A university outreach workshop lends robots to schools for lessons on sensing and control. It needs a small line-following robot car. Student helpers build about five in a school year, by hand and from written instructions, and repair them with ordinary hand tools.

The car should look like a household food box turned over on its lid, so that pupils aged ten to fourteen connect it with things they know. They must be able to see the working parts and wiring from outside. The classrooms have no computers, so there must be nothing to load or program, and the teacher must be able to explain the steering signal by signal. Sheets and lighting differ between schools, so the teacher needs to adjust the car without opening it. The teacher also changes the cells, with one screwdriver and with the wheels left on; pupils should not reach the cells by hand.

The track is one closed loop without crossings, laid on joined sheets on a table or floor, indoors and dry.

| Item | Target or limit |
|---|---|
| Number | 5 a year |
| Size over everything, for the lending case | 240 x 180 x 110 mm |
| Mass with cells | 500 g at most |
| Line | black, 20 mm wide, on white |
| Tightest bend | 200 mm radius |
| Steps at sheet joints | 1 mm |
| Speed with fresh cells | 0.2 to 0.3 m/s |
| Supply | 6 V from household cells, 2.7 W running |
| Running time on one set | 3 h |
| Room light | about 600 lx |
| Hard push on the switch, car held | 20 N |
| Wheel held fast by a pupil, drive on | 0.4 N m, no damage |
| Cost of parts and outside work | €150 a robot, first-year one-off costs included |

**Design reasoning**

## What the track and the lesson ask

I design for 390 g, or 3.8 N. Running needs little force. The hard cases are a wheel held by hand (0.4 N m), a 20 N push on the switch, and steering that must not overshoot a 20 mm line.

Three hours at 2.7 W and 6 V takes 0.45 A x 3 h = 1.35 Ah. An AAA cell holds about 1 Ah. Four C cells at about 65 g each, against 23 g for an AA, would bring the car to about 560 g. So I use four AA cells.

| Question | Taken | Also weighed, and why it loses |
|---|---|---|
| Steering | two driven wheels and a free ball | steered axle: a linkage and a steering angle to control, where stopping one wheel is enough |
| Control | one comparator per side | microcontroller: smoother, but its decision can't be followed with a meter |
| Box height | slung between the wheels | box above the drives: 41.5 + 10 + 1.2 + 65 = 118 mm, over the limit before the switch |
| Motor | hobby servo converted to a gear motor, 52 rpm | 200 rpm hobby gearmotor: 0.87 m/s on this wheel |
| Cells | behind the axle | ahead of it: steadier nose, but the pack hides the wiring |
| Nose support | ball castor | swivel wheel: needs room to swing under the floor |

## Each eye stops its own wheel

Two photoresistors, each with a red lamp, sit 26 mm apart across the line. Over white, a comparator runs the motor on its own side; over black, it stops it. The car then pivots about the stopped wheel, back onto the line.

The wheels' middles are 139 mm apart and the eyes are 124 mm ahead of the axle. With one wheel stopped, the eyes' midpoint runs on a radius of √(69.5² + 124²) = 142 mm, inside the 200 mm bend.

The eyes look down from 8 mm, in black hoods that end 5 mm above the sheet. One trimmer sets the threshold for both. It faces a hole in the side wall.

## Slow wheels, with torque to spare

An 83 mm wheel at 52 rpm gives 0.23 m/s. With the centre of mass about 13 mm ahead of the axle, the ball carries 3.8 N x 13/93 = 0.5 N and each wheel about 1.65 N. At a friction of 0.8, a tyre slips at 0.8 x 1.65 N x 41.5 mm = 0.055 N m. The motor with its reducer is rated at 0.13 N m and stalls at 0.4, so a tyre slips before the drive labours. The servo's own output bush carries the wheel.

With a wheel held, 0.4 N m passes through six 1.6 mm pegs on a 15 mm circle. Shared evenly, that is 8.9 N each, and about 20 MPa in bending at the root, against about 40 MPa for printed PA12 across its layers. With 0.2 mm of play round them, even sharing isn't shown. The servo's two screws, 50.5 mm apart, each take 8 N. A resettable fuse for each motor holds 0.35 A and trips by 0.7 A, below the 0.8 A of a blocked motor on fresh cells. With both wheels held (0.7 A each), or on worn cells, it may not trip.

The tyre is a ribbed rubber toy track, stretched by 1.2 mm across over a toothed nylon disc.

## Upright wheels on a sloping wall

A food box has sloping sides, here by 2 degrees. Bolted straight to them, the wheels would lean. A wedge frame between servo ears and wall, 1.7 mm thick at the top and 3.7 mm at the bottom, takes this out. Outside, the screws' washers bear on raised upright seats. At 0.25 N m the screw pulls about 420 N, which puts 14 MPa under the washer.

The servos stand upright and take only 20 mm of the car's length.

## The lid is the chassis

The lid carries cells, boards and castor. Edge hooks alone would let a pupil pull it open, so four screws run up into feet on the servo wedges. Seven light hooks only keep the edges shut.

Four M2 x 45 screws hold everything at the front: castor bracket, sensor board and hoods below the lid, control board above it. The battery holder clicks into a cradle that is screwed to the lid.

The roof is 1.8 mm thick under the switch and 1 mm around it. For the same bending moment, that cuts the stress to a third.

## Made five at a time

A mould for the box at, say, €5,000 would add €1,000 to each of the first five robots. A bought box is cheap, but it lacks the upright seats and the thick patch under the switch. I therefore print every plastic piece that isn't bought.

| Piece | Material | Process and what it asks |
|---|---|---|
| Shell | clear PETG | filament, on its rim; supports stay inside |
| Lid | blue PETG | filament, flat; hooks slope at 45 degrees, so they need no support |
| Wheel disc | PA12 | nylon powder, flat, for a round rim |
| Servo wedge | PA12 | nylon powder, ears' face down |
| Castor bracket | PA12 | nylon powder, cup upright |
| Sensor hood | PA12, dyed black | nylon powder; stops stray light |
| Battery cradle | PA12 | nylon powder, on its long side, so the arms bend along the layers |
| Control and sensor boards | FR4 | etched and soldered |

Servos, tyres, castor, toggle, battery holder, connectors and fasteners are bought.

## Leads, building and opening

All five plugs go in from above. The battery has its own connector series; switch and sensors differ in poles. The two motor plugs are alike and must be told apart by side; the model has no marks for this yet. The sensor leads rise through a slot in the lid.

Building order:
1. Fit switch and servos to the shell.
2. Fit cradle, castor, eyes, board and pack to the lid.
3. Lay the shell beside the lid and push in the plugs.
4. Snap the lid on and drive its four screws.
5. Fit horns and wheels.

To change cells, the teacher removes the four screws near the side walls from below; two like them, further in, hold the cradle and stay. The motor and switch leads let the lid drop 80 mm, and the pack lifts out on its own leads.

## Check against the brief

| Target | Verdict |
|---|---|
| 5 a year | met; no piece made for it needs a mould; repairs take screwdrivers, small spanners and, for the boards, a soldering iron |
| 240 x 180 x 110 mm | met: 208.5 x 157 x 99 mm |
| 500 g | met: 390 g estimated, about 433 g if shell and lid print fully solid |
| 20 mm line | to be tested: each receiver's centre is only 3 mm outside the line's edge, and its view takes in some black |
| 200 mm bend | met by geometry: 142 mm |
| 1 mm steps | clearance met: lowest fixed point, the castor's claws, is 2.3 mm up; how the lightly loaded ball climbs a step is to be tested |
| 0.2 to 0.3 m/s | met on a straight: 0.23 m/s at 6 V; slower in bends, where one wheel stops: in the tightest, with the outer wheel on a 226 mm radius, 0.23 x 200/226 = 0.20 m/s, with no margin, so a faster gear must be weighed; slower too as the cells run down |
| 6 V | met: four cells in series |
| 2.7 W, 3 h | to be tested; both rest on an estimated 0.45 A, and an alkaline AA gives only about 1.5 Ah at that drain |
| 600 lx | to be tested |
| 20 N on the switch | to be tested on a printed roof |
| 0.4 N m on a held wheel | screws hold, at 8 N each; thicker pegs (the horn's holes are 2 mm), a fuse that trips lower and the motor's heating must be worked out before release; the servo's gears are to be tested |
| €150 | not costed; parts, outside work and one-off costs must be priced before release; served by printing without tools, hobby servos, a toy track for tyres and AA cells |
| Looks, visible inside, no program | looks and no program met; the printed wall is frosted, so how clearly the wiring shows is to be tested |
| Adjusting from outside | met with a slim screwdriver, held at a slight lean |
| Cell change | met: one cross-head screwdriver, wheels on; four screws keep pupils from the cells |

Weak spots still open:
- **Light nose.** Only 3.8 N x 13 mm = 0.05 N m holds it down. When both motors start at once, the eyes may bob up by an estimated 5 mm. Weight must move forward, or the start be softened.
- **Switch behind the axle.** About 0.5 N rearward at its tip, or 1.3 N downward, lifts the nose. The car is steadied by hand while switching; the workshop has yet to agree to that.
- **Tyre overhang.** The outer 12 mm of the tyre has no disc under it. The disc must be deepened.
- **Loose leads.** They have no clips; some must be added.

design.py (build123d, millimetres) builds the pieces and their assembly, and ends with product, the parts list, where each made piece names the folder of its shop programs. Its other words: bodies: what moves as one, the first standing still; joins: how the copies of a body hold; joints: a tree, each at 0 in the pose drawn; holds_by: the pair that keeps a setting, or hand, or load; flexible: thin and springy; rolls: how it runs on the floor; cables: drawn only; order: each copy with the way it comes from, and how far; show: about six seconds of the product at work; along: threaded on before the wire is fixed; yearly: how many are made in a year; spec: the ratings, loads, sizes and flows of such a product; drives: what moves each axis. Part 1 of 2:

FILE: design.py
"""Line-following robot: a food box upside down on its lid, on two servo-driven wheels and a ball."""
import math

from build123d import *


# Layout: x forward, y to the left, the floor at z = 0
AXLE_X = -42.5
WHEEL_R = 41.5
RIM_Z = 20.5  # the shell's rim and the lid's inside face
EAR_Y = 45  # face of the servo's ears
SWITCH_X, SWITCH_TURN = -80, 125
BOARD_X, BOARD_RISE = 64, 22.5  # the control board's middle, and its underside above the lid
POST_PITCH_X, POST_PITCH_Y = 27, 45  # the four long screws
BATTERY_X, BATTERY_RISE = -73, 9.5  # the battery pack's middle, behind the servos, and its underside above the lid; the centre of mass stays 13 ahead of the axle
M3_CLEAR, M2_CLEAR = 3.4, 2.4
PILOT_HOLE, PILOT_LEAD, BOSS_D, BOSS_L = 2.4, 0.4, 6.4, 8  # for the thread-forming screws that come up through the lid
PIN_D, PIN_H, PIN_LEAD, PIN_HOLE, PIN_PITCH = 3, 1.1, 0.4, 3.5, 16  # two pins set the cradle on the lid, and two the castor bracket

# Shell: it and the lid have the form of a moulded grocery box, and are printed with their openings
BOX_H = 65
ROOF_L, ROOF_W, ROOF_CORNER, ROOF_EDGE = 199, 95, 12, 6
DRAFT = 2
WALL = 1
FLANGE_OUT, FLANGE_T, FLANGE_R = 4, 1.5, 0.5  # the rim's flange, from the roof's outline
FLANGE_LEAD = 0.5  # lead-in on its lower edge
STACK_X, STACK_Y = 85, 32.5  # stacking ribs on the long and the short walls
STACK_W, STACK_H, STACK_PROUD, STACK_TAPER = 1.8, 29, 0.4, 0.5
FOOT_L, FOOT_W, FOOT_CORNER = 185, 81, 6  # middle line of the four angled feet
FOOT_LEG, FOOT_T, FOOT_H = 9.5, 1.5, 0.6
GATE_PAD_D, GATE_PAD_H, GATE_D, GATE_H = 9, 0.4, 3, 0.8
WINDOW_W, WINDOW_H, WINDOW_R = 20.6, 41, 1.6  # for a standard servo
SPOT_D, SPOT_T = 7.6, 0.5  # raised, upright seats under the servo screws' washers
SIDE_HOLE_X, SIDE_HOLE_Z, SIDE_HOLE_TILT = 76, 35.5, 25  # a screwdriver reaches the trimmer through it
SIDE_HOLE_L, SIDE_HOLE_W = 7, 4.5
SIDE_RIM_L, SIDE_RIM_W, SIDE_RIM_H = 10.5, 8, 0.6  # the bead round the side hole
SWITCH_HOLE = 6.2  # for an M6 x 0.75 toggle bush
SWITCH_PAD_D, SWITCH_PAD_T = 27, 0.8  # the roof is thicker under the switch, for a hard push on the lever

# Lid
LID_T = 1.2
LID_FRONT = 92.5  # it stops short of the nose
LID_PLAY = 0.25
SKIRT_T, SKIRT_H, SKIRT_LEAD = 1.2, 4.2, 0.6  # with the flange's lead-in, the lid finds its seat from 1.3 aside
SKIRT_NOTCH_L, SKIRT_NOTCH_Z = 18, 3.2  # clears the lower servo screw, behind the wheel
LIP_T, LIP_H, LIP_FRONT, LIP_PLAY, LIP_LEAD = 1, 2.5, 86, 0.25, 0.4  # backs the wall, so that a gripping hand cannot press the rim out of the hooks
LIP_GAP = 38  # where the servo wedge stands on the lid
HOOK_L, HOOK_BARB, HOOK_PLAY, HOOK_LAND, HOOK_RAMP = 12, 0.6, 0.1, 0.3, 45  # about 4 N a hook: they only keep the edges shut, and four screws carry the lid
HOOK_SPAN, HOOK_WINDOW, HOOK_PITCH = 40, 2.2, 65  # over this span the skirt is free of the floor and springs
CABLE_SLOT_L, CABLE_SLOT_W = 16, 6  # passes the sensor plug

# Battery pack: four AA cells, two over two, in an open holder
CELL_D, CELL_L, CELL_NIB_D, CELL_NIB_H = 14.3, 50.3, 5.1, 1.2  # IEC LR6
HOLDER_L, HOLDER_W, HOLDER_H, HOLDER_END, HOLDER_SIDE, HOLDER_R = 58, 32, 30, 1.5, 23, 1
CELL_PITCH, CELL_BED, CELL_MOUTH, FINGER_W = 15.5, 14.6, 13.5, 26  # each cell clicks in between two lips
CONTACT_T, CONTACT_D, CONTACT_BOSS, CONTACT_PRESS, SPRING_WIRE = 0.4, 7.5, 1, 0.3, 0.6
EYELET_D, EYELET_HEAD, EYELET_H = 2, 3.5, 0.5  # they take the two leads

# Battery cradle
CRADLE_T, CRADLE_PLAY, CRADLE_END_H = 1.4, 0.3, 29
CRADLE_SIDE_H, CRADLE_LEAD = 15, 0.7  # finger and thumb grip the pack above the low sides
CRADLE_SCREW_PITCH = 42
CATCH_W, CATCH_PITCH = 3.5, 24  # four arms hook over the holder's end walls
CATCH_BARB, CATCH_PLAY, CATCH_LAND, CATCH_HEAD = 0.6, 0.2, 0.4, 2.4  # a thumb presses two of them aside with about 4 N

# Wheel
DISC_R, DISC_DEPTH = 36.5, 7.4
DISC_T, DISC_RIM_T = 2, 1.5
DISC_LEAD = 0.5  # lead-in for the tyre
DISC_STEP_R, DISC_STEP = 29, 1.2
DISC_TOOTH_W, DISC_TOOTH_H = 1.6, 1  # they lie between the tyre's inner ribs
PEG_D, PEG_L, PEG_CIRCLE, PEGS = 1.6, 1.8, 15, 6
RING_T, RING_H, RING_PLAY = 1, 1.2, 0.2  # ring round the horn
TYRE_W, TYRE_START = 18, 1.4  # the tyre starts this far outside the horn's face
BAND_IN, BAND_OUT = 37.7, 40
RIBS = 36
OUTER_RIB_R, INNER_RIB_R, INNER_RIB_TIP = 2.2, 1.8, 35.9  # as sold: the rim stretches the tyre by 1.2 across
TYRE_CHAMFER = 1.3

# Standard servo without stop, potentiometer or amplifier, its inside
# In its own frame z runs along the output from the ears' underside, its long end at -x
SERVO_L, SERVO_W, SERVO_UP, SERVO_DOWN, SERVO_AXIS = 40.4, 20, 10, 26.7, 10.1
SERVO_EARS, SERVO_EAR_T, SERVO_HOLE = 54.5, 2.5, 4.4
SERVO_PITCH_L, SERVO_PITCH_W = 49.5, 10
COLLAR_D, COLLAR_H, GEAR_COVER_D = 13, 1.6, 10
SPLINE_D, SPLINE_H, SPLINE_TEETH, SPLINE_SCREW = 5.9, 3.8, 25, 3
OUTPUT_L, OUTPUT_TAP = 9, 7
HORN_D, HORN_T, HORN_WEB, HORN_HUB, HORN_HOLE = 21, 2, 1.2, 8.5, 2
SERVO_LEAD_Z = -22.7
GROMMET_W, GROMMET_H, GROMMET_T = 7, 4.6, 1.2  # grips the leads where they leave the case
WEDGE_L, WEDGE_W, WEDGE_PLAY, WEDGE_BLANK = 56.2, 27, 0.2, 5
WEDGE_FOOT_PITCH = 29  # the wedge's two feet take the lid screws
CLIP_W, CLIP_T, CLIP_NOSE, CLIP_THROAT, CLIP_BARREL_D, CLIP_BARREL_H = 8, 0.5, 4, 5.1, 4.6, 1.8  # M3 clip nut on the servo's ear

# Boards
PCB_T, PCB_HOLE, BOARD_COLOUR = 1.6, 2.2, "#c4bca2"
BOARD_L, BOARD_W, BOARD_CORNER = 40, 55, 1
SOCKET_X = -16.3  # the row of sockets on the control board
SOCKET_YS = {"right motor": -13.5, "switch": -4.5, "battery": 4.5, "left motor": 13.5}
SENSOR_SOCKET_X, SENSOR_SOCKET_Y = 3, 24.7  # on top of the control board, at its left edge
SENSOR_LEAD_X, SENSOR_LEAD_Z = 64.5, 32
SENSOR_BACK, SENSOR_FRONT = 15.5, 7.5  # the sensor board, from the front screws
SENSOR_PAD_PITCH, SENSOR_PAD_HOLE = 3.6, 0.8
EYE_Y, EYE_PITCH = 13, 7.4  # the receivers straddle a 20 mm line
LEG_PITCH, LEG_D, LEG_HOLE, LEG_TAIL = 2.54, 0.5, 0.9, 1
LAMP_D, LAMP_H, LAMP_FLANGE_D, LAMP_FLANGE_H = 5, 8.6, 5.8, 1  # 5 mm LED
LDR_D, LDR_FLATS, LDR_T, LDR_RISE = 4.9, 4.2, 2, 4.7
HOOD_BORE, HOOD_WALL, HOOD_H, HOOD_T, HOOD_LUG = 6.2, 1.2, 9.7, 2, 7
TRIMMER_X, TRIMMER_Y = 10.5, -15  # on the control board, behind the side hole
TRIMMER_W, TRIMMER_T, TRIMMER_AXIS, TRIMMER_ROTOR, TRIMMER_PITCH, TRIMMER_ROW, TRIMMER_HOLE = 14, 5, 10, 6, 10, 2.5, 1.3  # ACP CA14 upright

# JST plugs and sockets
PH = {"pitch": 2, "end": 1.95, "back": 1.7, "front": 2.8, "high": 6, "mated": 8, "pin": 0.5, "hole": 0.75}
XH = {"pitch": 2.5, "end": 2.45, "back": 2.35, "front": 3.4, "high": 7, "mated": 9.8, "pin": 0.64, "hole": 1}
JST_WALL, JST_FLOOR, JST_TAIL, JST_KEY = 0.5, 1.2, 3.4, 1.2
PLUGS = {"right motor": (PH, 2), "switch": (PH, 3), "battery": (XH, 2), "left motor": (PH, 2), "sensors": (PH, 4)}  # series and poles: the battery's plug enters no other socket

# Ball castor 12 and its bracket
BALL_D, CASTOR_D, CASTOR_UP, CASTOR_OUT = 12, 18, 9.5, 6.5
CASTOR_RIM_D, CASTOR_RIM_T, CASTOR_LIP = 22, 2, 2.5
BRACKET_T, BRACKET_W, BRACKET_RIB, BRACKET_RIB_H, BRACKET_BOSS_D, BRACKET_CUP_D = 1.8, 12, 1.2, 4.5, 6, 21.4
CLAW_W, CLAW_T, CLAW_Y, CLAW_BARB, CLAW_PLAY, CLAW_LAND, CLAW_HEAD = 8, 2, 11.5, 0.6, 0.2, 0.4, 2  # two claws snap over the castor's rim
SEAT_D, SEAT_DEPTH, SEAT_CHAMFER = 18.3, 10, 0.5
SENSOR_BOSS_H, SPIGOT_D, SPIGOT_H, SPIGOT_LEAD, SPIGOT_HOLE = 3, 4, 1.2, 0.3, 4.3  # two arms carry the sensor board, on pilots round the front screws

# Miniature toggle switch: z along the bush from the top of its case
BUSH_D, BUSH_H, BUSH_SHOWN = 6, 9, 3
SWITCH_L, SWITCH_W, SWITCH_H, SWITCH_COVER = 13.2, 7.9, 9.7, 0.6
LEVER_L, LEVER_TIP, LEVER_PIVOT, LEVER_BALL, LEVER_TILT = 10.5, 2.8, 6.9, 4.3, 12.5
TERMINAL_XS, TERMINAL_W, TERMINAL_T, TERMINAL_L = (-4.7, 0), 2, 0.8, 4.2
SWITCH_NUT_AF, SWITCH_NUT_H, SWITCH_NUT_TURN, SWITCH_WASHER_D, WASHER_T = 8, 2, 40, 10, 0.5

# Fasteners: thread, head or flats, height
PAN_M3 = (3, 5.6, 2.4)  # ISO 7045
CHEESE_M3, CHEESE_SLOT_W, CHEESE_SLOT_H = (3, 5.5, 2), 0.8, 0.85  # ISO 1207
HEXAGON_M2 = (2, 4, 1.4)  # ISO 4017, threaded up to the head
NUT_M2, LOCK_NUT_M2_H = (2, 4, 1.6), 2.2  # ISO 4032; ISO 10511, over the nylon insert
WASHER_M3_D = 7  # captive on its screw
WHEEL_SCREW_L = 8  # spline and pegs carry the torque, and a nylon patch locks the screw
SERVO_SCREW_L = 12  # tightened to 0.25 N m, which puts 14 MPa under the washer
LID_SCREW_L = 8
POST_L = 45  # the long screws stand well above the board; their heads lie under the lid
WIRE_D, WIRE_BEND, WIRE_PITCH = 1.4, 4.4, 2  # AWG 24

# Worked out
SLOPE = math.tan(math.radians(DRAFT))
ROOF_Z = RIM_Z + BOX_H
LID_Z = RIM_Z - LID_T
AXLE_H = WHEEL_R - RIM_Z  # above the rim
SERVO_MID = SERVO_AXIS - SERVO_L / 2
SERVO_SCREWS = [(SERVO_MID + s * SERVO_PITCH_L / 2, s * SERVO_PITCH_W / 2) for s in (-1, 1)]  # two of the four ear holes, on a diagonal
SERVO_Y = EAR_Y - SERVO_EAR_T
SPLINE_TOP = SERVO_UP + COLLAR_H + SPLINE_H
HORN_TOP = SPLINE_TOP + HORN_WEB
REAR_POST_X, FRONT_POST_X = BOARD_X - POST_PITCH_X / 2, BOARD_X + POST_PITCH_X / 2
POST_YS = (-POST_PITCH_Y / 2, POST_PITCH_Y / 2)
POSTS = [(x, y) for x in (REAR_POST_X, FRONT_POST_X) for y in POST_YS]
BOARD_Z = RIM_Z + BOARD_RISE
SENSOR_Z = LID_Z - SENSOR_BOSS_H  # the sensor board's back; its parts look down
HOOD_Z = SENSOR_Z - PCB_T
POST_Z = HOOD_Z - HOOD_T
EYES = (-EYE_PITCH / 2, EYE_PITCH / 2)  # lamp, receiver: from the front screws
TRIMMER_PINS = [(-TRIMMER_PITCH / 2, 0), (0, TRIMMER_ROW), (TRIMMER_PITCH / 2, 0)]
SENSOR_PADS = [(SENSOR_LEAD_X - FRONT_POST_X, (k - 1.5) * SENSOR_PAD_PITCH) for k in range(4)]
CRADLE_SCREWS = [(0, s * CRADLE_SCREW_PITCH / 2) for s in (-1, 1)]
LID_SCREWS = [(AXLE_X + s * WEDGE_FOOT_PITCH / 2, side * EAR_Y) for side in (-1, 1) for s in (-1, 1)]
PINS = [(0, s * PIN_PITCH / 2) for s in (-1, 1)]
CELLS = [(s * CELL_PITCH / 2, (HOLDER_H + t * CELL_PITCH) / 2, s * t) for s, t in ((-1, 1), (-1, -1), (1, -1), (1, 1))]  # from minus to plus: x and z in the holder, way of the plus pole along y
POLES = (CELLS[-1][:2], CELLS[0][:2])  # plus and minus, on the holder's left end
HOLDER_ROOM = HOLDER_L / 2 - HOLDER_END
CELL_NOSE = HOLDER_ROOM - CONTACT_T - CONTACT_BOSS
BRACKET_H = LID_Z - CASTOR_OUT
CLAW_H = BRACKET_H + CASTOR_RIM_T + CLAW_PLAY
SWITCH_Z = ROOF_Z + BUSH_SHOWN - BUSH_H
SWITCH_WASHER_Z = ROOF_Z - WALL - SWITCH_PAD_T - WASHER_T
UP = (Align.CENTER, Align.CENTER, Align.MIN)
DOWN = (Align.CENTER, Align.CENTER, Align.MAX)
OVER = (180, 0, 0)


def wall_y(h):
    """Outside of a long wall, h above the rim."""
    return ROOF_W / 2 + SLOPE * (BOX_H - h)


def spot_y(h):
    """Level of the flat seat for a screw h above the rim."""
    return round(wall_y(h) + SPOT_T, 2)


def outline(grow):
    """The roof's outline, grown all round: length, width, corner radius."""
    return ROOF_L + 2 * grow, ROOF_W + 2 * grow, ROOF_CORNER + grow


def tub(inset):
    """The shell's outside, or the room at that depth inside it."""
    with BuildPart() as body:
        with BuildSketch():
            RectangleRounded(*outline(SLOPE * BOX_H - inset))
        extrude(amount=BOX_H - inset, taper=DRAFT)
        fillet(body.edges().group_by(Axis.Z)[-1], ROOF_EDGE - inset)
    return body.part


def closed_box():
    """The shell without its openings, its rim on z = 0."""
    outside, room = tub(0), tub(WALL)
    rib_depth = 3
    rib_out = SLOPE * BOX_H + STACK_PROUD - rib_depth / 2
    with BuildPart() as box:
        with BuildSketch():
            RectangleRounded(*outline(FLANGE_OUT))
        extrude(amount=FLANGE_T)
        fillet(box.edges().group_by(Axis.Z)[-1], FLANGE_R)
        chamfer(box.edges().group_by(Axis.Z)[0], FLANGE_LEAD)
        add(outside)
        with BuildSketch():  # stacking ribs
            with GridLocations(2 * STACK_X, ROOF_W + 2 * rib_out, 2, 2):
                Rectangle(STACK_W, rib_depth)
            with GridLocations(ROOF_L + 2 * rib_out, 2 * STACK_Y, 2, 2):
                Rectangle(rib_depth, STACK_W)
        extrude(amount=STACK_H, taper=STACK_TAPER)
        with BuildSketch(Plane.XY.offset(BOX_H)):  # feet
            RectangleRounded(FOOT_L + FOOT_T, FOOT_W + FOOT_T, FOOT_CORNER + FOOT_T / 2)
            RectangleRounded(FOOT_L - FOOT_T, FOOT_W - FOOT_T, FOOT_CORNER - FOOT_T / 2, mode=Mode.SUBTRACT)
            Rectangle(FOOT_L - 2 * FOOT_LEG, ROOF_W, mode=Mode.SUBTRACT)
            Rectangle(ROOF_L, FOOT_W - 2 * FOOT_LEG, mode=Mode.SUBTRACT)
        extrude(amount=FOOT_H)
        with Locations((0, 0, BOX_H)):  # gate mark
            Cylinder(GATE_PAD_D / 2, GATE_PAD_H, align=UP)
            Cylinder(GATE_D / 2, GATE_H, align=UP)
        add(room, mode=Mode.SUBTRACT)
        with Locations((SWITCH_X, 0, BOX_H - WALL)):
            Cone(SWITCH_PAD_D / 2 - 3 * SWITCH_PAD_T, SWITCH_PAD_D / 2, SWITCH_PAD_T, align=DOWN)
    return box.part


def make_shell():
    box = closed_box()
    with BuildPart() as bead:
        with BuildSketch(Plane.XZ.offset(wall_y(SIDE_HOLE_Z) + SIDE_RIM_H)):
            with Locations((SIDE_HOLE_X, SIDE_HOLE_Z)):
                SlotOverall(SIDE_RIM_L, SIDE_RIM_W, rotation=-SIDE_HOLE_TILT)
        extrude(amount=-SIDE_RIM_H - WALL / 2)
        fillet(bead.edges().group_by(Axis.Y)[0], 2 * SIDE_RIM_H / 3)
    with BuildPart() as shell:
        add(box)
        add(bead.part)
        for side in (-1, 1):
            wall = Plane((AXLE_X, 0, AXLE_H), x_dir=(0, 0, -1), z_dir=(0, side, 0))  # as the servo lies
            for x, y in SERVO_SCREWS:
                with BuildSketch(wall.offset(spot_y(AXLE_H - x))):
                    with Locations((x, y)):
                        Circle(SPOT_D / 2)
                extrude(amount=-SPOT_T - WALL / 2)
            with BuildSketch(wall):
                with Locations((SERVO_MID, 0)):
                    RectangleRounded(WINDOW_H, WINDOW_W, WINDOW_R)
                with Locations(*SERVO_SCREWS):
                    Circle(M3_CLEAR / 2)
            extrude(amount=ROOF_W, mode=Mode.SUBTRACT)
        with BuildSketch(Plane.XZ):
            with Locations((SIDE_HOLE_X, SIDE_HOLE_Z)):
                SlotOverall(SIDE_HOLE_L, SIDE_HOLE_W, rotation=-SIDE_HOLE_TILT)
        extrude(amount=ROOF_W, mode=Mode.SUBTRACT)
        with Locations((SWITCH_X, 0, BOX_H)):
            Hole(SWITCH_HOLE / 2, 2 * WALL + SWITCH_PAD_T)
    return shell.part


def hook_places():
    """On the skirt's inside, x pointing inward: three on each side and one at the rear."""
    length, width, _ = outline(FLANGE_OUT + LID_PLAY)
    return [Location((k * HOOK_PITCH, s * width / 2, 0), (0, 0, -90 * s)) for k in (-1, 0, 1) for s in (-1, 1)] + [Location((-length / 2, 0, 0))]


def hook_ramp():
    """Root and tip of a hook's sloping underside, which lies on the rounded edge of the flange."""
    angle, tip = math.radians(HOOK_RAMP), LID_PLAY + HOOK_BARB
    root = FLANGE_T - FLANGE_R + (FLANGE_R + HOOK_PLAY) / math.cos(angle) - (LID_PLAY + FLANGE_R) * math.tan(angle)
    return (0, root), (tip, root + tip * math.tan(angle))


def hook_windows():
    """The room under each hook, down through the lid's floor."""
    root, tip = hook_ramp()
    with BuildPart() as window:
        with BuildSketch(Plane.XZ):
            Polygon((0, -LID_T), (HOOK_WINDOW, -LID_T), (HOOK_WINDOW, tip[1]), tip, root, align=None)
        extrude(amount=HOOK_SPAN / 2, both=True)
    with BuildPart() as windows:
        with Locations(*hook_places()):
            add(window.part)
    return windows.part


def open_ended(grow, front):
    """The outline with round corners at the rear, cut square at the front."""
    length, width, corner = outline(grow)
    with BuildSketch() as face:
        with Locations((-length / 2, 0)):
            Rectangle(length / 2 + front, width, align=(Align.MIN, Align.CENTER))
        fillet(face.vertices().group_by(Axis.X)[0], corner)
    return face.sketch


def make_lid():
    """Its inside face on z = 0; its underside is flat."""
    skirt, lip = FLANGE_OUT + LID_PLAY, SLOPE * BOX_H - WALL - LIP_PLAY
    floor, inside, mouth = open_ended(skirt + SKIRT_T, LID_FRONT), open_ended(skirt, ROOF_L), open_ended(skirt + SKIRT_LEAD, ROOF_L)
    lip_out, lip_in = open_ended(lip, LIP_FRONT), open_ended(lip - LIP_T, ROOF_L)
    windows = hook_windows()
    root, tip = hook_ramp()
    with BuildPart() as hook:
        with BuildSketch(Plane.XZ):
            Polygon(root, tip, (tip[0], tip[1] + HOOK_LAND), (-SKIRT_LEAD, SKIRT_H), (-SKIRT_LEAD, root[1]), align=None)
        extrude(amount=HOOK_L / 2, both=True)
    with BuildPart() as lips:
        extrude(lip_out, amount=LIP_H, taper=DRAFT)
        chamfer(lips.edges().group_by(Axis.Z)[-1], LIP_LEAD)
        with BuildSketch():
            add(lip_in)
            with Locations((AXLE_X, 0)):
                Rectangle(LIP_GAP, 2 * ROOF_W)
        extrude(amount=LIP_H, mode=Mode.SUBTRACT)
    with BuildPart() as lid:
        with BuildSketch(Plane.XY.offset(-LID_T)):
            add(floor)
        extrude(amount=LID_T + SKIRT_H)
        extrude(inside, amount=SKIRT_H, mode=Mode.SUBTRACT)
        with BuildSketch(Plane.XY.offset(SKIRT_H)):
            add(mouth)
        extrude(amount=-SKIRT_LEAD, taper=45, mode=Mode.SUBTRACT)
        with Locations((AXLE_X, 0, SKIRT_NOTCH_Z)):
            Box(SKIRT_NOTCH_L, 2 * ROOF_W, SKIRT_H, align=UP, mode=Mode.SUBTRACT)
        add(lips.part)
        add(windows, mode=Mode.SUBTRACT)
        with Locations(*hook_places()):
            add(hook.part)
        with BuildSketch():
            with Locations(*POSTS):
                Circle(M2_CLEAR / 2)
            with Locations(*LID_SCREWS, *[(BATTERY_X + x, y) for x, y in CRADLE_SCREWS]):
                Circle(M3_CLEAR / 2)
            with Locations((BATTERY_X, 0), (REAR_POST_X, 0)):
                with Locations(*PINS):
                    Circle(PIN_HOLE / 2)
            with Locations((SENSOR_LEAD_X, 0)):
                SlotOverall(CABLE_SLOT_L, CABLE_SLOT_W, rotation=90)
        extrude(amount=-LID_T, mode=Mode.SUBTRACT)
    return lid.part


def pin_pair():
    """Two locating pins, standing on z = 0."""
    with BuildPart() as pins:
        with Locations(*PINS):
            Cylinder(PIN_D / 2, PIN_H, align=UP)
        chamfer(pins.edges().group_by(Axis.Z)[-1], PIN_LEAD)
    return pins.part


def screw_pilot():
    """The hole for a thread-forming screw that comes from below z = 0."""
    with BuildPart() as pilot:
        Cylinder(PILOT_HOLE / 2, BOSS_L, align=UP)
        Cone(PILOT_HOLE / 2 + PILOT_LEAD, PILOT_HOLE / 2, PILOT_LEAD, align=UP)
    return pilot.part


def make_battery_cradle():
    """Stands on the lid, z = 0, and holds the pack behind the servos; the pack clicks in from above."""
    width, length, r = HOLDER_W + 2 * CRADLE_PLAY, HOLDER_L + 2 * CRADLE_PLAY, HOLDER_R + CRADLE_PLAY
    y, tip, top = length / 2, HOLDER_L / 2 - CATCH_BARB, BATTERY_RISE + HOLDER_H + CATCH_PLAY
    pins, pilot = pin_pair(), screw_pilot()
    with BuildPart() as arms:
        with BuildSketch(Plane.YZ):
            Polygon((y, BATTERY_RISE), (y + CRADLE_T, BATTERY_RISE), (y + CRADLE_T, top + CATCH_HEAD), (y + CRADLE_LEAD, top + CATCH_HEAD), (tip, top + CATCH_LAND), (tip, top), (y, top), align=None)
            mirror(about=Plane.YZ)
        extrude(amount=CATCH_W / 2, both=True)
    with BuildPart() as cradle:
        with BuildSketch():
            RectangleRounded(width + 2 * CRADLE_T, length + 2 * CRADLE_T, r + CRADLE_T)
            RectangleRounded(width, length, r, mode=Mode.SUBTRACT)
        extrude(amount=CRADLE_END_H)
        chamfer(cradle.faces().sort_by(Axis.Z)[-1].inner_wires()[0].edges(), CRADLE_LEAD)
        with Locations((0, 0, CRADLE_SIDE_H)):
            Box(2 * width, CRADLE_SCREW_PITCH + BOSS_D, CRADLE_END_H, align=UP, mode=Mode.SUBTRACT)
        with BuildSketch(Plane.XY.offset(BATTERY_RISE)):  # shelf
            RectangleRounded(width, length, r)
        extrude(amount=-CRADLE_T)
        with BuildSketch():  # a rib under the shelf ties bosses and pins together
            Rectangle(CRADLE_T, length)
            with Locations(*CRADLE_SCREWS):
                Circle(BOSS_D / 2)
            with Locations(*PINS):
                Circle(PIN_D / 2)
        extrude(amount=BATTERY_RISE)
        with GridLocations(CATCH_PITCH, 0, 2, 1):
            add(arms.part)
        add(pins, rotation=OVER)
        with Locations(*CRADLE_SCREWS):
            add(pilot, mode=Mode.SUBTRACT)
    return cradle.part


def disc_dish():
    """The hollow of the dish, from the axis outward."""
    lean = (DISC_DEPTH - DISC_STEP - DISC_T) * math.tan(math.radians(3))
    with BuildPart() as dish:
        with BuildSketch(Plane.XZ) as profile:
            Polygon((0, DISC_T), (DISC_STEP_R - DISC_STEP / 2, DISC_T), (DISC_STEP_R, DISC_T + DISC_STEP), (DISC_R - DISC_RIM_T - lean, DISC_T + DISC_STEP), (DISC_R - DISC_RIM_T, DISC_DEPTH), (0, DISC_DEPTH), align=None)
            fillet(profile.vertices().sort_by(Axis.X)[-2], 0.8)
        revolve(axis=Axis.Z)
    return dish.part


def make_wheel_disc():
    """The horn's face on z = 0, the dish open toward +z."""
    dish = disc_dish()
    with BuildPart() as disc:
        with BuildSketch(Plane.XY.offset(DISC_STEP)):
            with PolarLocations(DISC_R, RIBS, start_angle=180 / RIBS):
                Rectangle(2 * DISC_TOOTH_H, DISC_TOOTH_W)
        extrude(amount=DISC_DEPTH - DISC_STEP - DISC_LEAD)
        with BuildSketch(Plane.XZ):
            Polygon((0, 0), (DISC_STEP_R + DISC_STEP / 4, 0), (DISC_STEP_R + DISC_STEP, DISC_STEP), (DISC_R, DISC_STEP), (DISC_R, DISC_DEPTH - DISC_LEAD), (DISC_R - DISC_LEAD, DISC_DEPTH), (0, DISC_DEPTH), align=None)
        revolve(axis=Axis.Z)
        add(dish, mode=Mode.SUBTRACT)
        with BuildSketch():
            Circle(HORN_D / 2 + RING_PLAY + RING_T)
            Circle(HORN_D / 2 + RING_PLAY, mode=Mode.SUBTRACT)
        extrude(amount=-RING_H)
        with PolarLocations(PEG_CIRCLE / 2, PEGS):
            Cylinder(PEG_D / 2, PEG_L, align=DOWN)
        chamfer(disc.edges().group_by(Axis.Z)[0], 0.3)
        Hole(M3_CLEAR / 2)
    return disc.part


def wedge_face():
    """The wall's inside, as the wedge sees it."""
    return Plane((0, 0, wall_y(AXLE_H) - WALL - EAR_Y), x_dir=(1, 0, SLOPE), z_dir=(-SLOPE, 0, 1))


def clip_places(z):
    """At the two screws, y pointing to the nearer side of the ear."""
    return [Location((x, y, z), (0, 0, 0 if y > 0 else 180)) for x, y in SERVO_SCREWS]


def clip_recesses():
    """The room for the clip nuts' front legs."""
    with BuildPart() as recesses:
        with Locations(*clip_places(0)):
            with Locations((0, -CLIP_NOSE - WEDGE_PLAY)):
                Box(SERVO_PITCH_L - SERVO_L, CLIP_NOSE + CLIP_THROAT + CLIP_T + 2 * WEDGE_PLAY, CLIP_T, align=(Align.CENTER, Align.MIN, Align.MIN))
    return recesses.part


def make_servo_wedge():
    """Takes out the wall's slope, so that both wheels stand upright and in line, and ties the lid to the drive; the ears' face on z = 0."""
    recesses, pilot = clip_recesses(), screw_pilot()
    sole = Plane((AXLE_H, 0, 0), x_dir=(0, 1, 0), z_dir=(-1, 0, 0))  # it stands on the lid
    with BuildPart() as wedge:
        with BuildSketch():
            with Locations((SERVO_MID, 0)):
                RectangleRounded(WEDGE_L, WEDGE_W, 2)
                RectangleRounded(SERVO_L + 2 * WEDGE_PLAY, SERVO_W + 2 * WEDGE_PLAY, 1, mode=Mode.SUBTRACT)
        extrude(amount=WEDGE_BLANK)
        split(bisect_by=wedge_face(), keep=Keep.BOTTOM)
        with Locations(sole):  # feet
            with GridLocations(WEDGE_FOOT_PITCH, 0, 2, 1):
                Cylinder(BOSS_D / 2, BOSS_L, align=UP)
                add(pilot, mode=Mode.SUBTRACT)
        add(recesses, mode=Mode.SUBTRACT)
        with Locations(*SERVO_SCREWS):
            Hole(M3_CLEAR / 2)
    return wedge.part


def make_castor_bracket():
    """Hangs from the lid, z = 0, on the four long screws; it carries the ball between the rear pair and the sensor board on the front pair."""
    tip, back, pins = CASTOR_RIM_D / 2 - CLAW_BARB, CLAW_Y + CLAW_T, pin_pair()
    with BuildPart() as post:
        Cylinder(BRACKET_BOSS_D / 2, SENSOR_BOSS_H, align=DOWN)
        Cylinder(SPIGOT_D / 2, SENSOR_BOSS_H + SPIGOT_H, align=DOWN)
        chamfer(post.edges().group_by(Axis.Z)[0], SPIGOT_LEAD)
    with BuildPart() as bracket:
        with BuildSketch():
            SlotCenterToCenter(POST_PITCH_Y, BRACKET_W, rotation=90)
        extrude(amount=-BRACKET_RIB_H)
        with BuildSketch(Plane.XY.offset(-BRACKET_RIB_H)):
            SlotCenterToCenter(POST_PITCH_Y, BRACKET_W - 2 * BRACKET_RIB, rotation=90)
        extrude(amount=BRACKET_RIB_H - BRACKET_T, mode=Mode.SUBTRACT)
        with BuildSketch():  # arms
            with Locations(*[(POST_PITCH_X / 2, y) for y in POST_YS]):
                SlotCenterToCenter(POST_PITCH_X, BRACKET_BOSS_D)
        extrude(amount=-BRACKET_T)
        with Locations(*[(POST_PITCH_X, y) for y in POST_YS]):
            add(post.part)
        with Locations(*[(0, y) for y in POST_YS]):
            Cylinder(BRACKET_BOSS_D / 2, LID_Z - POST_Z, align=DOWN)
        Cylinder(BRACKET_CUP_D / 2, BRACKET_H, align=DOWN)
        with Locations(Location((0, 0, -BRACKET_H), OVER)):  # seat for an 18 mm ball castor
            CounterSinkHole(SEAT_D / 2, SEAT_D / 2 + SEAT_CHAMFER, SEAT_DEPTH, 90)
        with BuildSketch(Plane.YZ):  # claws
            Polygon((CLAW_Y, 0), (CLAW_Y, -CLAW_H), (tip, -CLAW_H), (tip, -CLAW_H - CLAW_LAND), (CLAW_Y, -CLAW_H - CLAW_HEAD), (back, -CLAW_H - CLAW_HEAD), (back, 0), align=None)
            mirror(about=Plane.YZ)
        extrude(amount=CLAW_W / 2, both=True)
        add(pins)
        with Locations(*[(x - REAR_POST_X, y) for x, y in POSTS]):
            Hole(M2_CLEAR / 2)
    return bracket.part


def make_sensor_hood():
    """Two sleeves, so that the receiver sees only the floor; the board's face on z = 0, the screw at +y."""
    lug = POST_PITCH_Y / 2 - EYE_Y
    with BuildPart() as hood:
        with BuildSketch():
            SlotCenterToCenter(EYE_PITCH, HOOD_BORE + 2 * HOOD_WALL)
        extrude(amount=HOOD_H)
        with BuildSketch():
            Rectangle(HOOD_LUG, lug, align=(Align.CENTER, Align.MIN))
            with Locations((0, lug)):
                Circle(HOOD_LUG / 2)
        extrude(amount=HOOD_T)
        with Locations((0, lug)):
            Hole(M2_CLEAR / 2)
        with GridLocations(EYE_PITCH, 0, 2, 1):
            Hole(HOOD_BORE / 2)
    return hood.part


def jst_pins(series, poles):
    """The pins of a socket along its x."""
    return [(k - (poles - 1) / 2) * series["pitch"] for k in range(poles)]


def make_control_board():
    with BuildPart() as board:
        with BuildSketch():
            RectangleRounded(BOARD_L, BOARD_W, BOARD_CORNER)
            with GridLocations(POST_PITCH_X, POST_PITCH_Y, 2, 2):
                Circle(PCB_HOLE / 2, mode=Mode.SUBTRACT)
            for name, y in SOCKET_YS.items():
                with Locations(*[(SOCKET_X, y + p) for p in jst_pins(*PLUGS[name])]):
                    Circle(PLUGS[name][0]["hole"] / 2, mode=Mode.SUBTRACT)
            with Locations(*[(SENSOR_SOCKET_X + p, SENSOR_SOCKET_Y) for p in jst_pins(*PLUGS["sensors"])]):
                Circle(PH["hole"] / 2, mode=Mode.SUBTRACT)
            with Locations((TRIMMER_X, TRIMMER_Y)):
                with Locations(*TRIMMER_PINS):
                    Circle(TRIMMER_HOLE / 2, mode=Mode.SUBTRACT)
        extrude(amount=PCB_T)
    return board.part


def make_sensor_board():
    """Its origin lies between its two screws."""
    with BuildPart() as board:
        with BuildSketch():
            with Locations(((SENSOR_FRONT - SENSOR_BACK) / 2, 0)):
                RectangleRounded(SENSOR_FRONT + SENSOR_BACK, BOARD_W, BOARD_CORNER)
            with GridLocations(0, POST_PITCH_Y, 1, 2):
                Circle(SPIGOT_HOLE / 2, mode=Mode.SUBTRACT)
            with GridLocations(EYE_PITCH, 2 * EYE_Y, 2, 2):
                with GridLocations(LEG_PITCH, 0, 2, 1):
                    Circle(LEG_HOLE / 2, mode=Mode.SUBTRACT)
            with Locations(*SENSOR_PADS):
                Circle(SENSOR_PAD_HOLE / 2, mode=Mode.SUBTRACT)
        extrude(amount=PCB_T)
    return board.part


# Bought parts


def make_tyre():
    """A toy track, ribbed on both sides; its inboard edge on z = 0."""
    with BuildPart() as tyre:
        with BuildSketch():
            Circle(BAND_OUT)
            with PolarLocations(WHEEL_R - OUTER_RIB_R, RIBS):
                Circle(OUTER_RIB_R)
            Circle(BAND_IN, mode=Mode.SUBTRACT)
            with PolarLocations(INNER_RIB_TIP + INNER_RIB_R, RIBS):
                Circle(INNER_RIB_R)
        extrude(amount=TYRE_W)
        with BuildSketch(Plane.XZ):  # the ribs' ends slope
            r, inner, c = WHEEL_R + 0.2, INNER_RIB_TIP - 0.2, TYRE_CHAMFER + 0.2
            Polygon((r - c, 0), (r, 0), (r, c), align=None)
            Polygon((r - c, TYRE_W), (r, TYRE_W - c), (r, TYRE_W), align=None)
            Polygon((inner, 0), (inner + c, 0), (inner, c), align=None)
            Polygon((inner, TYRE_W), (inner, TYRE_W - c), (inner + c, TYRE_W), align=None)
        revolve(axis=Axis.Z, mode=Mode.SUBTRACT)
    return tyre.part


def make_servo_case():
    with BuildPart() as case:
        with Locations((SERVO_MID, 0, -SERVO_DOWN)):
            Box(SERVO_L, SERVO_W, SERVO_UP + SERVO_DOWN, align=UP)
        fillet(case.edges().filter_by(Axis.Z), 1)
        for z in (SERVO_UP / 2, SERVO_LEAD_Z + 5):  # seams between top, middle and floor
            with BuildSketch(Plane.XY.offset(z)):
                with Locations((SERVO_MID, 0)):
                    Rectangle(SERVO_L + 1, SERVO_W + 1)
                    RectangleRounded(SERVO_L - 0.5, SERVO_W - 0.5, 1, mode=Mode.SUBTRACT)
            extrude(amount=0.25, mode=Mode.SUBTRACT)
        with BuildSketch():
            with Locations((SERVO_MID, 0)):
                RectangleRounded(SERVO_EARS, SERVO_W, 1.6)
                with GridLocations(SERVO_PITCH_L, SERVO_PITCH_W, 2, 2):
                    Circle(SERVO_HOLE / 2, mode=Mode.SUBTRACT)
        extrude(amount=SERVO_EAR_T)
        with BuildSketch(Plane.XY.offset(SERVO_UP)):
            Circle(COLLAR_D / 2)
            with Locations((-8, 0)):
                Circle(GEAR_COVER_D / 2)
        extrude(amount=COLLAR_H)
        with Locations((0, 0, SPLINE_TOP)):
            Hole(SPLINE_D / 2 + 0.05, OUTPUT_L)
        with Locations((SERVO_AXIS, 0, SERVO_LEAD_Z)):  # where the leads come out
            Box(2 * GROMMET_T, GROMMET_W, GROMMET_H)
            Box(3, 2 * WIRE_D + 1, WIRE_D + 0.6, mode=Mode.SUBTRACT)
    return case.part


def spline_section(play):
    """The 25-tooth servo spline."""
    with BuildSketch() as section:
        Polygon(*[(r * math.cos(k * math.pi / SPLINE_TEETH), r * math.sin(k * math.pi / SPLINE_TEETH)) for k in range(2 * SPLINE_TEETH) for r in [SPLINE_D / 2 - 0.3 * (k % 2) + play]], align=None)
    return section.sketch


def make_servo_output():
    teeth = spline_section(0)
    with BuildPart() as output:
        with Locations((0, 0, SPLINE_TOP - SPLINE_H)):
            Cylinder(SPLINE_D / 2, OUTPUT_L - SPLINE_H, align=DOWN)
        with BuildSketch(Plane.XY.offset(SPLINE_TOP - SPLINE_H)):
            add(teeth)
        extrude(amount=SPLINE_H)
        with Locations((0, 0, SPLINE_TOP)):
            Hole(SPLINE_SCREW / 2, OUTPUT_TAP)
    return output.part


def make_servo_horn():
    teeth = spline_section(0.02)
    with BuildPart() as horn:
        with Locations((0, 0, HORN_TOP)):
            Cylinder(HORN_D / 2, HORN_T, align=DOWN)
            Cylinder(HORN_HUB / 2, HORN_WEB + SPLINE_H - 0.5, align=DOWN)
            Hole(M3_CLEAR / 2)
            with PolarLocations(PEG_CIRCLE / 2, PEGS):
                Hole(HORN_HOLE / 2)
        with BuildSketch(Plane.XY.offset(SPLINE_TOP)):
            add(teeth)
        extrude(amount=-SPLINE_H, mode=Mode.SUBTRACT)
    return horn.part


def make_switch_bush():
    with BuildPart() as bush:
        Box(SWITCH_L, SWITCH_W, SWITCH_COVER, align=DOWN)
        Cylinder(BUSH_D / 2, BUSH_H, align=UP)
        chamfer(bush.edges().group_by(Axis.Z)[-1], 0.4)
        with Locations((0, 0, BUSH_H)):
            Hole(LEVER_BALL / 2 + 0.05, BUSH_H - LEVER_PIVOT + LEVER_BALL / 2 + 0.05)
    return bush.part


def make_switch_case():
    with BuildPart() as case:
        with Locations((0, 0, -SWITCH_COVER)):
            Box(SWITCH_L - 0.4, SWITCH_W - 0.4, SWITCH_H - SWITCH_COVER, align=DOWN)
        chamfer(case.edges().group_by(Axis.Z)[0], 0.5)
        with Locations(*[(x, 0, -SWITCH_H) for x in TERMINAL_XS]):  # solder lugs
            Box(TERMINAL_T, TERMINAL_W, TERMINAL_L, align=DOWN)
            with Locations((0, 0, -0.65 * TERMINAL_L)):
                Cylinder(0.6, 2 * TERMINAL_T, rotation=(0, 90, 0), mode=Mode.SUBTRACT)
    return case.part


def make_switch_lever():
    reach = BUSH_H - LEVER_PIVOT + LEVER_L - LEVER_TIP / 2
    with BuildPart() as lever:
        with Locations(Location((0, 0, LEVER_PIVOT), (0, -LEVER_TILT, 0))):
            Sphere(LEVER_BALL / 2)
            Cone(1, LEVER_TIP / 2 - 0.02, reach, align=UP)
            with Locations((0, 0, reach)):
                Sphere(LEVER_TIP / 2)
    return lever.part


def make_castor_housing():
    middle = BALL_D / 2 - CASTOR_OUT
    mouth = math.sqrt(BALL_D ** 2 / 4 - (middle + CASTOR_LIP) ** 2)
    with BuildPart() as housing:
        Cylinder(CASTOR_D / 2, CASTOR_UP, align=UP)
        fillet(housing.edges().group_by(Axis.Z)[-1], 2)
        Cylinder(CASTOR_RIM_D / 2, CASTOR_RIM_T, align=DOWN)
        Cone(mouth + 0.9, CASTOR_D / 2 + 0.5, CASTOR_LIP, align=DOWN)  # keeps the ball in
        with Locations((0, 0, middle)):
            Sphere(BALL_D / 2 + 0.05, mode=Mode.SUBTRACT)
    return housing.part


def make_castor_ball():
    with BuildPart() as ball:
        with Locations((0, 0, BALL_D / 2 - CASTOR_OUT)):
            Sphere(BALL_D / 2)
    return ball.part


def contact_plates():
    """Three links between the cells, and a plate for each pole, against the holder's end walls."""
    with BuildPart() as plates:
        for (x, z, way), (next_x, next_z, _) in zip(CELLS, CELLS[1:]):
            with BuildSketch(Plane.XZ.offset(-way * HOLDER_ROOM)):
                with Locations(((x + next_x) / 2, (z + next_z) / 2)):
                    SlotCenterToCenter(CELL_PITCH, CONTACT_D, rotation=90 * (x == next_x))
            extrude(amount=way * CONTACT_T)
        with Locations(Plane.XZ.offset(-HOLDER_ROOM)):
            with Locations(*POLES):
                Cylinder(CONTACT_D / 2, CONTACT_T, align=UP)
                Cylinder(EYELET_D / 2, HOLDER_END, align=DOWN)
        with Locations(Plane.XZ.offset(-HOLDER_L / 2)):
            with Locations(*POLES):
                Cylinder(EYELET_HEAD / 2, EYELET_H, align=DOWN)
    return plates.part


def make_battery_holder():
    """The cells lie along y, its underside on z = 0."""
    plates = contact_plates()
    with BuildPart() as holder:
        Box(HOLDER_W, HOLDER_L, HOLDER_H, align=UP)
        fillet(holder.edges().filter_by(Axis.Z), HOLDER_R)
        with BuildSketch(Plane.XZ):
            with Locations((0, HOLDER_H / 2)):
                with GridLocations(CELL_PITCH, CELL_PITCH, 2, 2):
                    Circle(CELL_BED / 2)
                with GridLocations(CELL_PITCH, CELL_PITCH + CELL_BED, 2, 2):
                    Rectangle(CELL_MOUTH, CELL_BED)
                with GridLocations(0, HOLDER_SIDE + CELL_BED, 1, 2):
                    Rectangle(HOLDER_W, CELL_BED)
        extrude(amount=HOLDER_ROOM, both=True, mode=Mode.SUBTRACT)
        with Locations((0, 0, 0), (0, 0, HOLDER_H)):  # room for fingers
            Box(HOLDER_W, FINGER_W, HOLDER_H - CELL_PITCH + CONTACT_D, mode=Mode.SUBTRACT)
        add(plates, mode=Mode.SUBTRACT)
    return holder.part


def make_holder_contacts():
    """A boss for each plus pole and a conical spring for each minus pole.
    The spring is 8 long when free and presses with about 6 N; it is drawn as a plain cone."""
    plates, seat = contact_plates(), HOLDER_ROOM - CONTACT_T
    fitted = seat - (CELL_L - CELL_NOSE) + CONTACT_PRESS
    with BuildPart() as spring:
        with BuildSketch(Plane.XZ):
            Polygon((CONTACT_D / 2 - SPRING_WIRE, 0), (CONTACT_D / 2, 0), (CONTACT_D / 4 + SPRING_WIRE, fitted), (CONTACT_D / 4, fitted), align=None)
        revolve(axis=Axis.Z)
    with BuildPart() as contacts:
        add(plates)
        for x, z, way in CELLS:
            with Locations(Location((x, way * seat, z), (90 * way, 0, 0))):
                Cone(CONTACT_D / 2, CELL_NIB_D / 2, CONTACT_BOSS, align=UP)
            with Locations(Location((x, -way * seat, z), (-90 * way, 0, 0))):
                add(spring.part)
    return contacts.part


def make_cell():
    """IEC size AA."""
    with BuildPart() as cell:
        Cylinder(CELL_D / 2, CELL_L - CELL_NIB_H, align=UP)
        chamfer(cell.edges().filter_by(GeomType.CIRCLE), 0.4)
        Cylinder(CELL_NIB_D / 2, CELL_L, align=UP)
    return cell.part


def make_lamp():
    with BuildPart() as lamp:
        Cylinder(LAMP_FLANGE_D / 2, LAMP_FLANGE_H, align=UP)
        Cylinder(LAMP_D / 2, LAMP_H, align=UP)
        fillet(lamp.edges().group_by(Axis.Z)[-1], LAMP_D / 2 - 0.15)
        with GridLocations(LEG_PITCH, 0, 2, 1):
            Cylinder(LEG_D / 2, PCB_T + LEG_TAIL, align=DOWN)
    return lamp.part


def make_photoresistor():
    with BuildPart() as ldr:
        with BuildSketch(Plane.XY.offset(LDR_RISE)):
            Circle(LDR_D / 2)
            Rectangle(LDR_D, LDR_FLATS, mode=Mode.INTERSECT)
        extrude(amount=LDR_T)
        with Locations((0, 0, LDR_RISE)):
            with GridLocations(LEG_PITCH, 0, 2, 1):
                Cylinder(LEG_D / 2, LDR_RISE + PCB_T + LEG_TAIL, align=DOWN)
    return ldr.part


def make_trimmer():
    """Stands on z = 0; its slotted rotor faces -y."""
    with BuildPart() as trimmer:
        with BuildSketch(Plane.XZ):
            with Locations((0, TRIMMER_AXIS)):
                Circle(TRIMMER_W / 2)
            Rectangle(TRIMMER_W, TRIMMER_AXIS, align=(Align.CENTER, Align.MIN))
        extrude(amount=-TRIMMER_T)
        with BuildSketch(Plane.XZ):
            with Locations((0, TRIMMER_AXIS)):
                Circle(TRIMMER_ROTOR / 2)
                Rectangle(TRIMMER_ROTOR / 2, 1, mode=Mode.SUBTRACT)
        extrude(amount=1)
        with Locations(*TRIMMER_PINS):
            Box(1, 0.5, 2 * (PCB_T + LEG_TAIL))
    return trimmer.part


def jst_socket(series, poles):
    """Upright socket on z = 0, with a keyway in its back wall."""
    back, front, high = series["back"], series["front"], series["high"]
    length, width = (poles - 1) * series["pitch"] + 2 * series["end"], back + front
    with BuildPart() as socket:
        with Locations((0, (back - front) / 2)):
            Box(length, width, high, align=UP)
            with Locations((0, 0, JST_FLOOR)):
                Box(length - 2 * JST_WALL, width - 2 * JST_WALL, high, align=UP, mode=Mode.SUBTRACT)
        with Locations((0, back, JST_FLOOR)):
            Box(JST_KEY, 4 * JST_WALL, high, align=UP, mode=Mode.SUBTRACT)
        with Locations(*[(x, 0, -JST_TAIL) for x in jst_pins(series, poles)]):
            Cylinder(series["pin"] / 2, JST_TAIL + high - 1, align=UP)
    return socket.part


def jst_plug(series, poles):
    """Its plug, drawn where it sits."""
    back, front, mated = series["back"], series["front"], series["mated"]
    length, width = (poles - 1) * series["pitch"] + 2 * series["end"], back + front
    with BuildPart() as plug:
        with Locations((0, (back - front) / 2, JST_FLOOR)):
            Box(length - 2 * JST_WALL, width - 2 * JST_WALL, mated - JST_FLOOR, align=UP)
        with Locations((0, (back - front) / 2, mated)):
            Box(length, width, 1, align=DOWN)
        with Locations((0, back - JST_WALL, JST_FLOOR)):
            Box(JST_KEY - 0.1, 2 * JST_WALL, mated - JST_FLOOR, align=UP)
        with Locations(*[(x, 0, JST_FLOOR) for x in jst_pins(series, poles)]):
            Cylinder(series["pin"] / 2, series["high"] - JST_FLOOR, align=UP, mode=Mode.SUBTRACT)
    return plug.part


def pan_screw(size, length):
    d, head, high = size
    with BuildPart() as screw:
        Cylinder(head / 2, high, align=UP)
        fillet(screw.edges().group_by(Axis.Z)[-1], high / 2)
        Cylinder(d / 2, length, align=DOWN)
        chamfer(screw.edges().group_by(Axis.Z)[0], 0.12 * d)
        with Locations((0, 0, high)):  # cross recess
            Box(d, d / 4, high / 2, align=DOWN, mode=Mode.SUBTRACT)
            Box(d / 4, d, high / 2, align=DOWN, mode=Mode.SUBTRACT)
    return screw.part

def make_servo_screw():
    """With its captive washer, which bears on z = 0."""
    d, head, high = CHEESE_M3
    with BuildPart() as screw:
        with Locations((0, 0, WASHER_T)):
            Cylinder(head / 2, high, align=UP)
            fillet(screw.edges().group_by(Axis.Z)[-1], high / 5)
            Cylinder(d / 2, SERVO_SCREW_L, align=DOWN)
            chamfer(screw.edges().group_by(Axis.Z)[0], 0.12 * d)
        Cylinder(WASHER_M3_D / 2, WASHER_T, align=UP)
        with Locations((0, 0, WASHER_T + high)):
            Box(CHEESE_SLOT_W, 2 * head, CHEESE_SLOT_H, align=DOWN, mode=Mode.SUBTRACT)
    return screw.part


def make_servo_nut():
    """A spring clip that is pushed over the side of the ear and stays there, with a threaded barrel behind; the ear's underside on z = 0."""
    with BuildPart() as clip:
        with Locations((0, -CLIP_NOSE, SERVO_EAR_T / 2)):
            Box(CLIP_W, CLIP_NOSE + CLIP_THROAT + CLIP_T, SERVO_EAR_T + 2 * CLIP_T, align=(Align.CENTER, Align.MIN, Align.CENTER))
            fillet(clip.edges().filter_by(Axis.X).group_by(Axis.Y)[-1], CLIP_T)
            Box(CLIP_W, CLIP_NOSE + CLIP_THROAT, SERVO_EAR_T, align=(Align.CENTER, Align.MIN, Align.CENTER), mode=Mode.SUBTRACT)
        with Locations((0, 0, -CLIP_T)):
            Cylinder(CLIP_BARREL_D / 2, CLIP_BARREL_H, align=DOWN)
        Hole(CHEESE_M3[0] / 2)
        Cylinder(M3_CLEAR / 2, 2 * SERVO_EAR_T, align=UP, mode=Mode.SUBTRACT)
    return clip.part


def make_lid_screw():
    body = pan_screw(PAN_M3, LID_SCREW_L)
    with BuildPart() as screw:
        add(body)
        Cylinder(WASHER_M3_D / 2, WASHER_T, align=UP)
    return screw.part


def make_long_screw():
    d, _, high = HEXAGON_M2
    head = hex_nut(*HEXAGON_M2)
    with BuildPart() as screw:
        add(head)
        with Locations((0, 0, high)):
            Cylinder(d / 2, high + POST_L, align=DOWN)
        chamfer(screw.edges().group_by(Axis.Z)[0], 0.12 * d)
    return screw.part


def hex_nut(d, flats, high):
    with BuildPart() as nut:
        Cylinder(0.58 * flats, high, align=UP)
        chamfer(nut.edges().filter_by(GeomType.CIRCLE), 0.07 * flats)
        with BuildSketch():
            RegularPolygon(flats / 2, 6, major_radius=False)
            Circle(d / 2, mode=Mode.SUBTRACT)
        extrude(amount=high, mode=Mode.INTERSECT)
    return nut.part


def lock_nut(size, overall):
    """A nut with a nylon insert on top."""
    d, flats, high = size
    body = hex_nut(*size)
    with BuildPart() as nut:
        add(body)
        with Locations((0, 0, high)):
            Cylinder(0.47 * flats, overall - high, align=UP)
        chamfer(nut.edges().group_by(Axis.Z)[-1], 0.07 * flats)
        Hole(d / 2)
    return nut.part


def ring(bore, outside, high):
    with BuildPart() as washer:
        Cylinder(outside / 2, high, align=UP)
        Hole(bore / 2)
    return washer.part


# Places
SERVOS = [Plane((AXLE_X, side * SERVO_Y, WHEEL_R), x_dir=(0, 0, -1), z_dir=(0, side, 0)).location for side in (-1, 1)]  # right, left
SWITCH = Location((SWITCH_X, 0, SWITCH_Z), (0, 0, SWITCH_TURN))
BATTERY = Location((BATTERY_X, 0, RIM_Z + BATTERY_RISE))
CASTOR = Location((REAR_POST_X, 0, CASTOR_OUT))
SOCKETS = {name: Location((BOARD_X + SOCKET_X, y, BOARD_Z + PCB_T), (0, 0, 90)) for name, y in SOCKET_YS.items()}
SOCKETS["sensors"] = Location((BOARD_X + SENSOR_SOCKET_X, SENSOR_SOCKET_Y, BOARD_Z + PCB_T))
MOTORS = ("right motor", "left motor")

if __name__ == "__main__":
    case, output, horn = make_servo_case(), make_servo_output(), make_servo_horn()
    wedge, disc, tyre, hood = make_servo_wedge(), make_wheel_disc(), make_tyre(), make_sensor_hood()
    lamp, ldr, cell = make_lamp(), make_photoresistor(), make_cell()
    socket, plug = ({name: make(*kind) for name, kind in PLUGS.items()} for make in (jst_socket, jst_plug))
    wheel_screw, servo_screw, clip, lid_screw = pan_screw(PAN_M3, WHEEL_SCREW_L), make_servo_screw(), make_servo_nut(), make_lid_screw()
    post, board_nut = make_long_screw(), hex_nut(*NUT_M2)
    small_lock_nut, switch_nut = lock_nut(NUT_M2, LOCK_NUT_M2_H), hex_nut(BUSH_D, SWITCH_NUT_AF, SWITCH_NUT_H)
    assembly = Compound(children=[
        Location((0, 0, RIM_Z)) * make_shell(),  # Shell-1
        Location((0, 0, RIM_Z)) * make_lid(),  # Lid-1
        *[at * case for at in SERVOS],  # Servo case
        *[at * output for at in SERVOS],  # Servo output
        *[at * horn for at in SERVOS],  # Servo horn
        *[at * Location((0, 0, SERVO_EAR_T)) * wedge for at in SERVOS],  # Servo wedge
        *[at * Location((x, y, spot_y(AXLE_H - x) - SERVO_Y)) * servo_screw for at in SERVOS for x, y in SERVO_SCREWS],  # Servo screw
        *[at * place * clip for at in SERVOS for place in clip_places(0)],  # Servo nut
        *[Location((x, y, LID_Z), OVER) * lid_screw for x, y in LID_SCREWS],  # Lid screw
        *[at * Location((0, 0, HORN_TOP)) * disc for at in SERVOS],  # Wheel disc
        *[at * Location((0, 0, HORN_TOP + TYRE_START)) * tyre for at in SERVOS],  # Tyre
        *[at * Location((0, 0, HORN_TOP + DISC_T)) * wheel_screw for at in SERVOS],  # Wheel screw
        SWITCH * make_switch_bush(),  # Switch bush-1
        SWITCH * make_switch_case(),  # Switch case-1
        SWITCH * make_switch_lever(),  # Switch lever-1
        *[Location((SWITCH_X, 0, z), (0, 0, SWITCH_NUT_TURN)) * switch_nut for z in (SWITCH_WASHER_Z - SWITCH_NUT_H, ROOF_Z)],  # Switch nut
        Location((SWITCH_X, 0, SWITCH_WASHER_Z)) * ring(SWITCH_HOLE, SWITCH_WASHER_D, WASHER_T),  # Switch washer-1
        Location((BATTERY_X, 0, RIM_Z)) * make_battery_cradle(),  # Battery cradle-1
        *[Location((BATTERY_X + x, y, LID_Z), OVER) * lid_screw for x, y in CRADLE_SCREWS],  # Lid screw
        BATTERY * make_battery_holder(),  # Battery holder-1
        BATTERY * make_holder_contacts(),  # Holder contacts-1
        *[BATTERY * Location((x, way * (CELL_NOSE - CELL_L), z), (-90 * way, 0, 0)) * cell for x, z, way in CELLS],  # Cell
        Location((REAR_POST_X, 0, LID_Z)) * make_castor_bracket(),  # Castor bracket-1
        CASTOR * make_castor_housing(),  # Castor housing-1
        CASTOR * make_castor_ball(),  # Castor ball-1
        Location((FRONT_POST_X, 0, SENSOR_Z), OVER) * make_sensor_board(),  # Sensor board-1
        *[Location((FRONT_POST_X + EYES[0], s * EYE_Y, HOOD_Z), OVER) * lamp for s in (-1, 1)],  # Floor lamp
        *[Location((FRONT_POST_X + EYES[1], s * EYE_Y, HOOD_Z), OVER) * ldr for s in (-1, 1)],  # Photoresistor
        *[Location((FRONT_POST_X, s * EYE_Y, HOOD_Z), (180, 0, 90 + 90 * s)) * hood for s in (-1, 1)],  # Sensor hood
        *[Location((x, y, POST_Z), OVER) * post for x, y in POSTS],  # Long screw
        *[Location((x, y, z)) * board_nut for z in (RIM_Z, BOARD_Z - NUT_M2[2]) for x, y in POSTS],  # Board nut
        *[Location((x, y, BOARD_Z + PCB_T)) * small_lock_nut for x, y in POSTS],  # Lock nut
        Location((BOARD_X, 0, BOARD_Z)) * make_control_board(),  # Control board-1
        Location((BOARD_X + TRIMMER_X, TRIMMER_Y, BOARD_Z + PCB_T)) * make_trimmer(),  # Trimmer-1
        *[SOCKETS[name] * socket[name] for name in MOTORS],  # Socket
        *[SOCKETS[name] * plug[name] for name in MOTORS],  # Plug
        SOCKETS["switch"] * socket["switch"],  # Switch socket-1
        SOCKETS["switch"] * plug["switch"],  # Switch plug-1
        SOCKETS["battery"] * socket["battery"],  # Battery socket-1
        SOCKETS["battery"] * plug["battery"],  # Battery plug-1
        SOCKETS["sensors"] * socket["sensors"],  # Sensor socket-1
        SOCKETS["sensors"] * plug["sensors"],  # Sensor plug-1
    ])


def point(place, x, y, z):
    return tuple(round(v, 2) for v in (place * Location((x, y, z))).position)


def wire(finish, leaves, arrives, *points):
    """A lead through these points; leaves and arrives are its directions at the ends."""
    ways = [leaves, *[(Vector(b) - Vector(a)).normalized() + (Vector(c) - Vector(b)).normalized() for a, b, c in zip(points, points[1:], points[2:])], arrives]
    return {"d": WIRE_D, "finish": finish, "through": [["frame", list(p), [round(v, 3) for v in Vector(w).normalized()]] for p, w in zip(points, ways)]}


def pin(socket, k):
    return point(SOCKETS[socket], jst_pins(*PLUGS[socket])[k], 0, PLUGS[socket][0]["mated"])


def sensor_lead(finish, k):
    """Up through the lid, out to the left under the control board, and round its edge into the plug."""
    r, pad_y, (x, y, top) = WIRE_BEND, SENSOR_PADS[k][1], pin("sensors", k)
    low = SENSOR_LEAD_Z - k * WIRE_PITCH
    stops = [((SENSOR_LEAD_X, pad_y, SENSOR_Z), RISE), ((SENSOR_LEAD_X, pad_y, low - r), RISE), ((SENSOR_LEAD_X, pad_y + r, low), LEFT), ((x, y + r, low), LEFT),
             ((x, y + 2 * r, low + r), RISE), ((x, y + 2 * r, top + r), RISE), ((x, y + r, top + 2 * r), RIGHT), ((x, y, top + r), FALL), ((x, y, top), FALL)]
    return {"d": WIRE_D, "finish": finish, "through": [["frame", [round(v, 2) for v in p], list(way)] for p, way in stops]}


def eyelet(k):
    return point(BATTERY, POLES[k][0], HOLDER_L / 2 + EYELET_H, POLES[k][1])


def brush(servo, k):
    return point(SERVOS[servo], SERVO_AXIS - 1.5, (k - 0.5) * (WIRE_D + 0.1), SERVO_LEAD_Z)


def terminal(k):
    return point(SWITCH, TERMINAL_XS[k], 0, -SWITCH_H - TERMINAL_L)


def copies(name, *numbers):
    return [f"{name}-{n}" for n in numbers]


RISE, FALL, LEFT, RIGHT = (0, 0, 1), (0, 0, -1), (0, 1, 0), (0, -1, 0)
SERVO = "hobby servo standard 40 g, converted to a two-wire gear motor, 280:1, 6 V, 52 rpm, 0.4 N m, 1 A at stall"
TOGGLE = "miniature toggle switch MTS-101, bush M6 x 0.75, on-off, red case with solder lugs, 3 A"
HOLDER = f"battery holder 4 x AA, two over two, {HOLDER_L} x {HOLDER_W} x {HOLDER_H}, leads, 6 V"
MATES = [("Plug-1", "Socket-1"), ("Plug-2", "Socket-2"), *[(f"{name} plug-1", f"{name} socket-1") for name in ("Switch", "Battery", "Sensor")]]
BALL_CASTOR = "ball castor 12, press-in 18, steel ball, 8 kg"
PINK, DARK, ORANGE = "#e0607a plastic", "#3c4038 plastic", "#f08a5a plastic"
